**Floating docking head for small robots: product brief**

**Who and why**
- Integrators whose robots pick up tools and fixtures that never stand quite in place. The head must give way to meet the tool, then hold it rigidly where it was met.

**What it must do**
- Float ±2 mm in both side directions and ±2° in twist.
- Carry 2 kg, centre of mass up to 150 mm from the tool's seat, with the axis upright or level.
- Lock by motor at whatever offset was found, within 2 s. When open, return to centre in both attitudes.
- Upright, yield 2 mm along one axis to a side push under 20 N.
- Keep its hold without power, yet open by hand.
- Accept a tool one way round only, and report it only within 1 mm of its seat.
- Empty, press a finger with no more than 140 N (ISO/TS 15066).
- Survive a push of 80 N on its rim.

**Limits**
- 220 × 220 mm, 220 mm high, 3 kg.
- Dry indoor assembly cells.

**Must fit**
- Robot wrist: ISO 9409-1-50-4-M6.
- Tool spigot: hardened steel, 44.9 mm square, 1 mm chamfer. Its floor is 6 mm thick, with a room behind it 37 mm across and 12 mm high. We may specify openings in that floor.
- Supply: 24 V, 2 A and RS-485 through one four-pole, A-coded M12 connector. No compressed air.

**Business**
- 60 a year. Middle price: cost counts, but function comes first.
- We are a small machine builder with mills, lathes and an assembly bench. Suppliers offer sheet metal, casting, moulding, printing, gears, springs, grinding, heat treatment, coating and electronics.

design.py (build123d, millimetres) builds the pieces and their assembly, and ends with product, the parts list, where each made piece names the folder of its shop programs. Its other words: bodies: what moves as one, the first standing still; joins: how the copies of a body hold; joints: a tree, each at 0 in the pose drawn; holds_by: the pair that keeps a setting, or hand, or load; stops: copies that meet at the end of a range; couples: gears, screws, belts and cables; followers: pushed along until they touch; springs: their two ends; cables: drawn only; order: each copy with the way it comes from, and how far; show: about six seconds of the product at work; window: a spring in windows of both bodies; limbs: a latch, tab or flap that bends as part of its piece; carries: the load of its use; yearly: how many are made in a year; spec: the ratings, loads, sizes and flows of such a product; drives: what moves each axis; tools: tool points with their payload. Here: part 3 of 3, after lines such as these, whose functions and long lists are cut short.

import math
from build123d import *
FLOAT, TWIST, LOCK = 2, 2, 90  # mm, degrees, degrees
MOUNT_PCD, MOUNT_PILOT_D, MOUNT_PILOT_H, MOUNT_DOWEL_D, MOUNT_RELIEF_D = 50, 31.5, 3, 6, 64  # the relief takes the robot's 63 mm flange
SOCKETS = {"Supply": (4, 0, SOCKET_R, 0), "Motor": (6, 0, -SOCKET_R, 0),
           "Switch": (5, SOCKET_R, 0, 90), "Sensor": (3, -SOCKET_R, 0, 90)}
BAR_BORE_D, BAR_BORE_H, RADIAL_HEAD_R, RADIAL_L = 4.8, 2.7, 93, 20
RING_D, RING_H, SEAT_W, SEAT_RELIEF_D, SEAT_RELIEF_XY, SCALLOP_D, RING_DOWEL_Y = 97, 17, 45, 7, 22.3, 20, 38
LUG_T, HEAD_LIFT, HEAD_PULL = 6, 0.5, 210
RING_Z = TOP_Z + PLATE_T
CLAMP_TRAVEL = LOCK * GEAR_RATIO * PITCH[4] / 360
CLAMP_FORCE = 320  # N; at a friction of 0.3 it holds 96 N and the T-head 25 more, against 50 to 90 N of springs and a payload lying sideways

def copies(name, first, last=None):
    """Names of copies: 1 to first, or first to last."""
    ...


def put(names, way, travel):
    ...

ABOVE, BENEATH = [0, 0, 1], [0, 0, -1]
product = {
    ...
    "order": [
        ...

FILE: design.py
        {"group": "drive", "steps": [
            {"put": ["Motor bracket-1"]}, put("Grommet-1", ABOVE, 14), put(copies("Nut strip", 2), BENEATH, 10),
            put(["Gearmotor case-1", "Gearmotor output-1"], BENEATH, 25), put(copies("Motor screw", 4), ABOVE, 25),
            put("Cam hub-1", ABOVE, 15), put("Set screw-1", [0, -1, 0], 10),
            put(["End switch-1", "Switch button-1"], ABOVE, 20), put(["End switch-2", "Switch button-2"], ABOVE, 20), put(copies("Switch screw", 4), ABOVE, 20)]},
        put("@drive", BENEATH, 115), put(copies("Bracket screw", 4), BENEATH, 100),
        {"group": "board", "steps": [{"put": ["Driver board-1"]}, put([f"{name} socket-1" for name in SOCKETS], ABOVE, 8)]},
        {"group": "cover", "steps": [
            {"put": ["Bottom cover-1"]}, put("@board", ABOVE, 10), put(copies("Board screw", 4), ABOVE, 10),
            put([f"{name} plug-1" for name in SOCKETS], ABOVE, 10)]},
        put("@cover", BENEATH, 25), put(copies("Cover screw", 4), BENEATH, 20),
    ],
    "show": [
        {"move": {"float x": -FLOAT, "float y": 1, "twist": -TWIST}, "seconds": 0.8},
        {"move": {"float x": FLOAT, "float y": FLOAT, "twist": 0}, "seconds": 0.9},
        {"move": {"float x": 1, "float y": -FLOAT, "twist": TWIST}, "seconds": 0.9},
        {"move": {"lock": LOCK / 2, "lift": HEAD_LIFT}, "seconds": 0.7}, {"move": {"lock": LOCK}, "seconds": 0.7},
        {"move": {"lock": LOCK / 2}, "seconds": 0.7}, {"move": {"lock": 0, "lift": 0}, "seconds": 0.7},
        {"move": {"float x": 0, "float y": 0, "twist": 0}, "seconds": 0.6},
    ],
    "carries": [{"on": ["Ring-1"], "newtons": 20}],
    "spec": {"size": [2 * (RADIAL_HEAD_R + 4), 2 * (RADIAL_HEAD_R + 4), RING_Z + RING_H], "grams": 2440, "volts": 24, "watts": 12,
             "mates": [["Bottom cover-1", f"PCD {MOUNT_PCD}"]],
             "work": [{"drive": "lock", "by": "motor", "out": "clamp", "travel": CLAMP_TRAVEL, "newtons": CLAMP_FORCE, "rated": 1900}],
             "loads": [{"joint": "lock", "newton_metres": 3}, {"on": "T-head-1", "newtons": 220, "way": ABOVE}]},
}
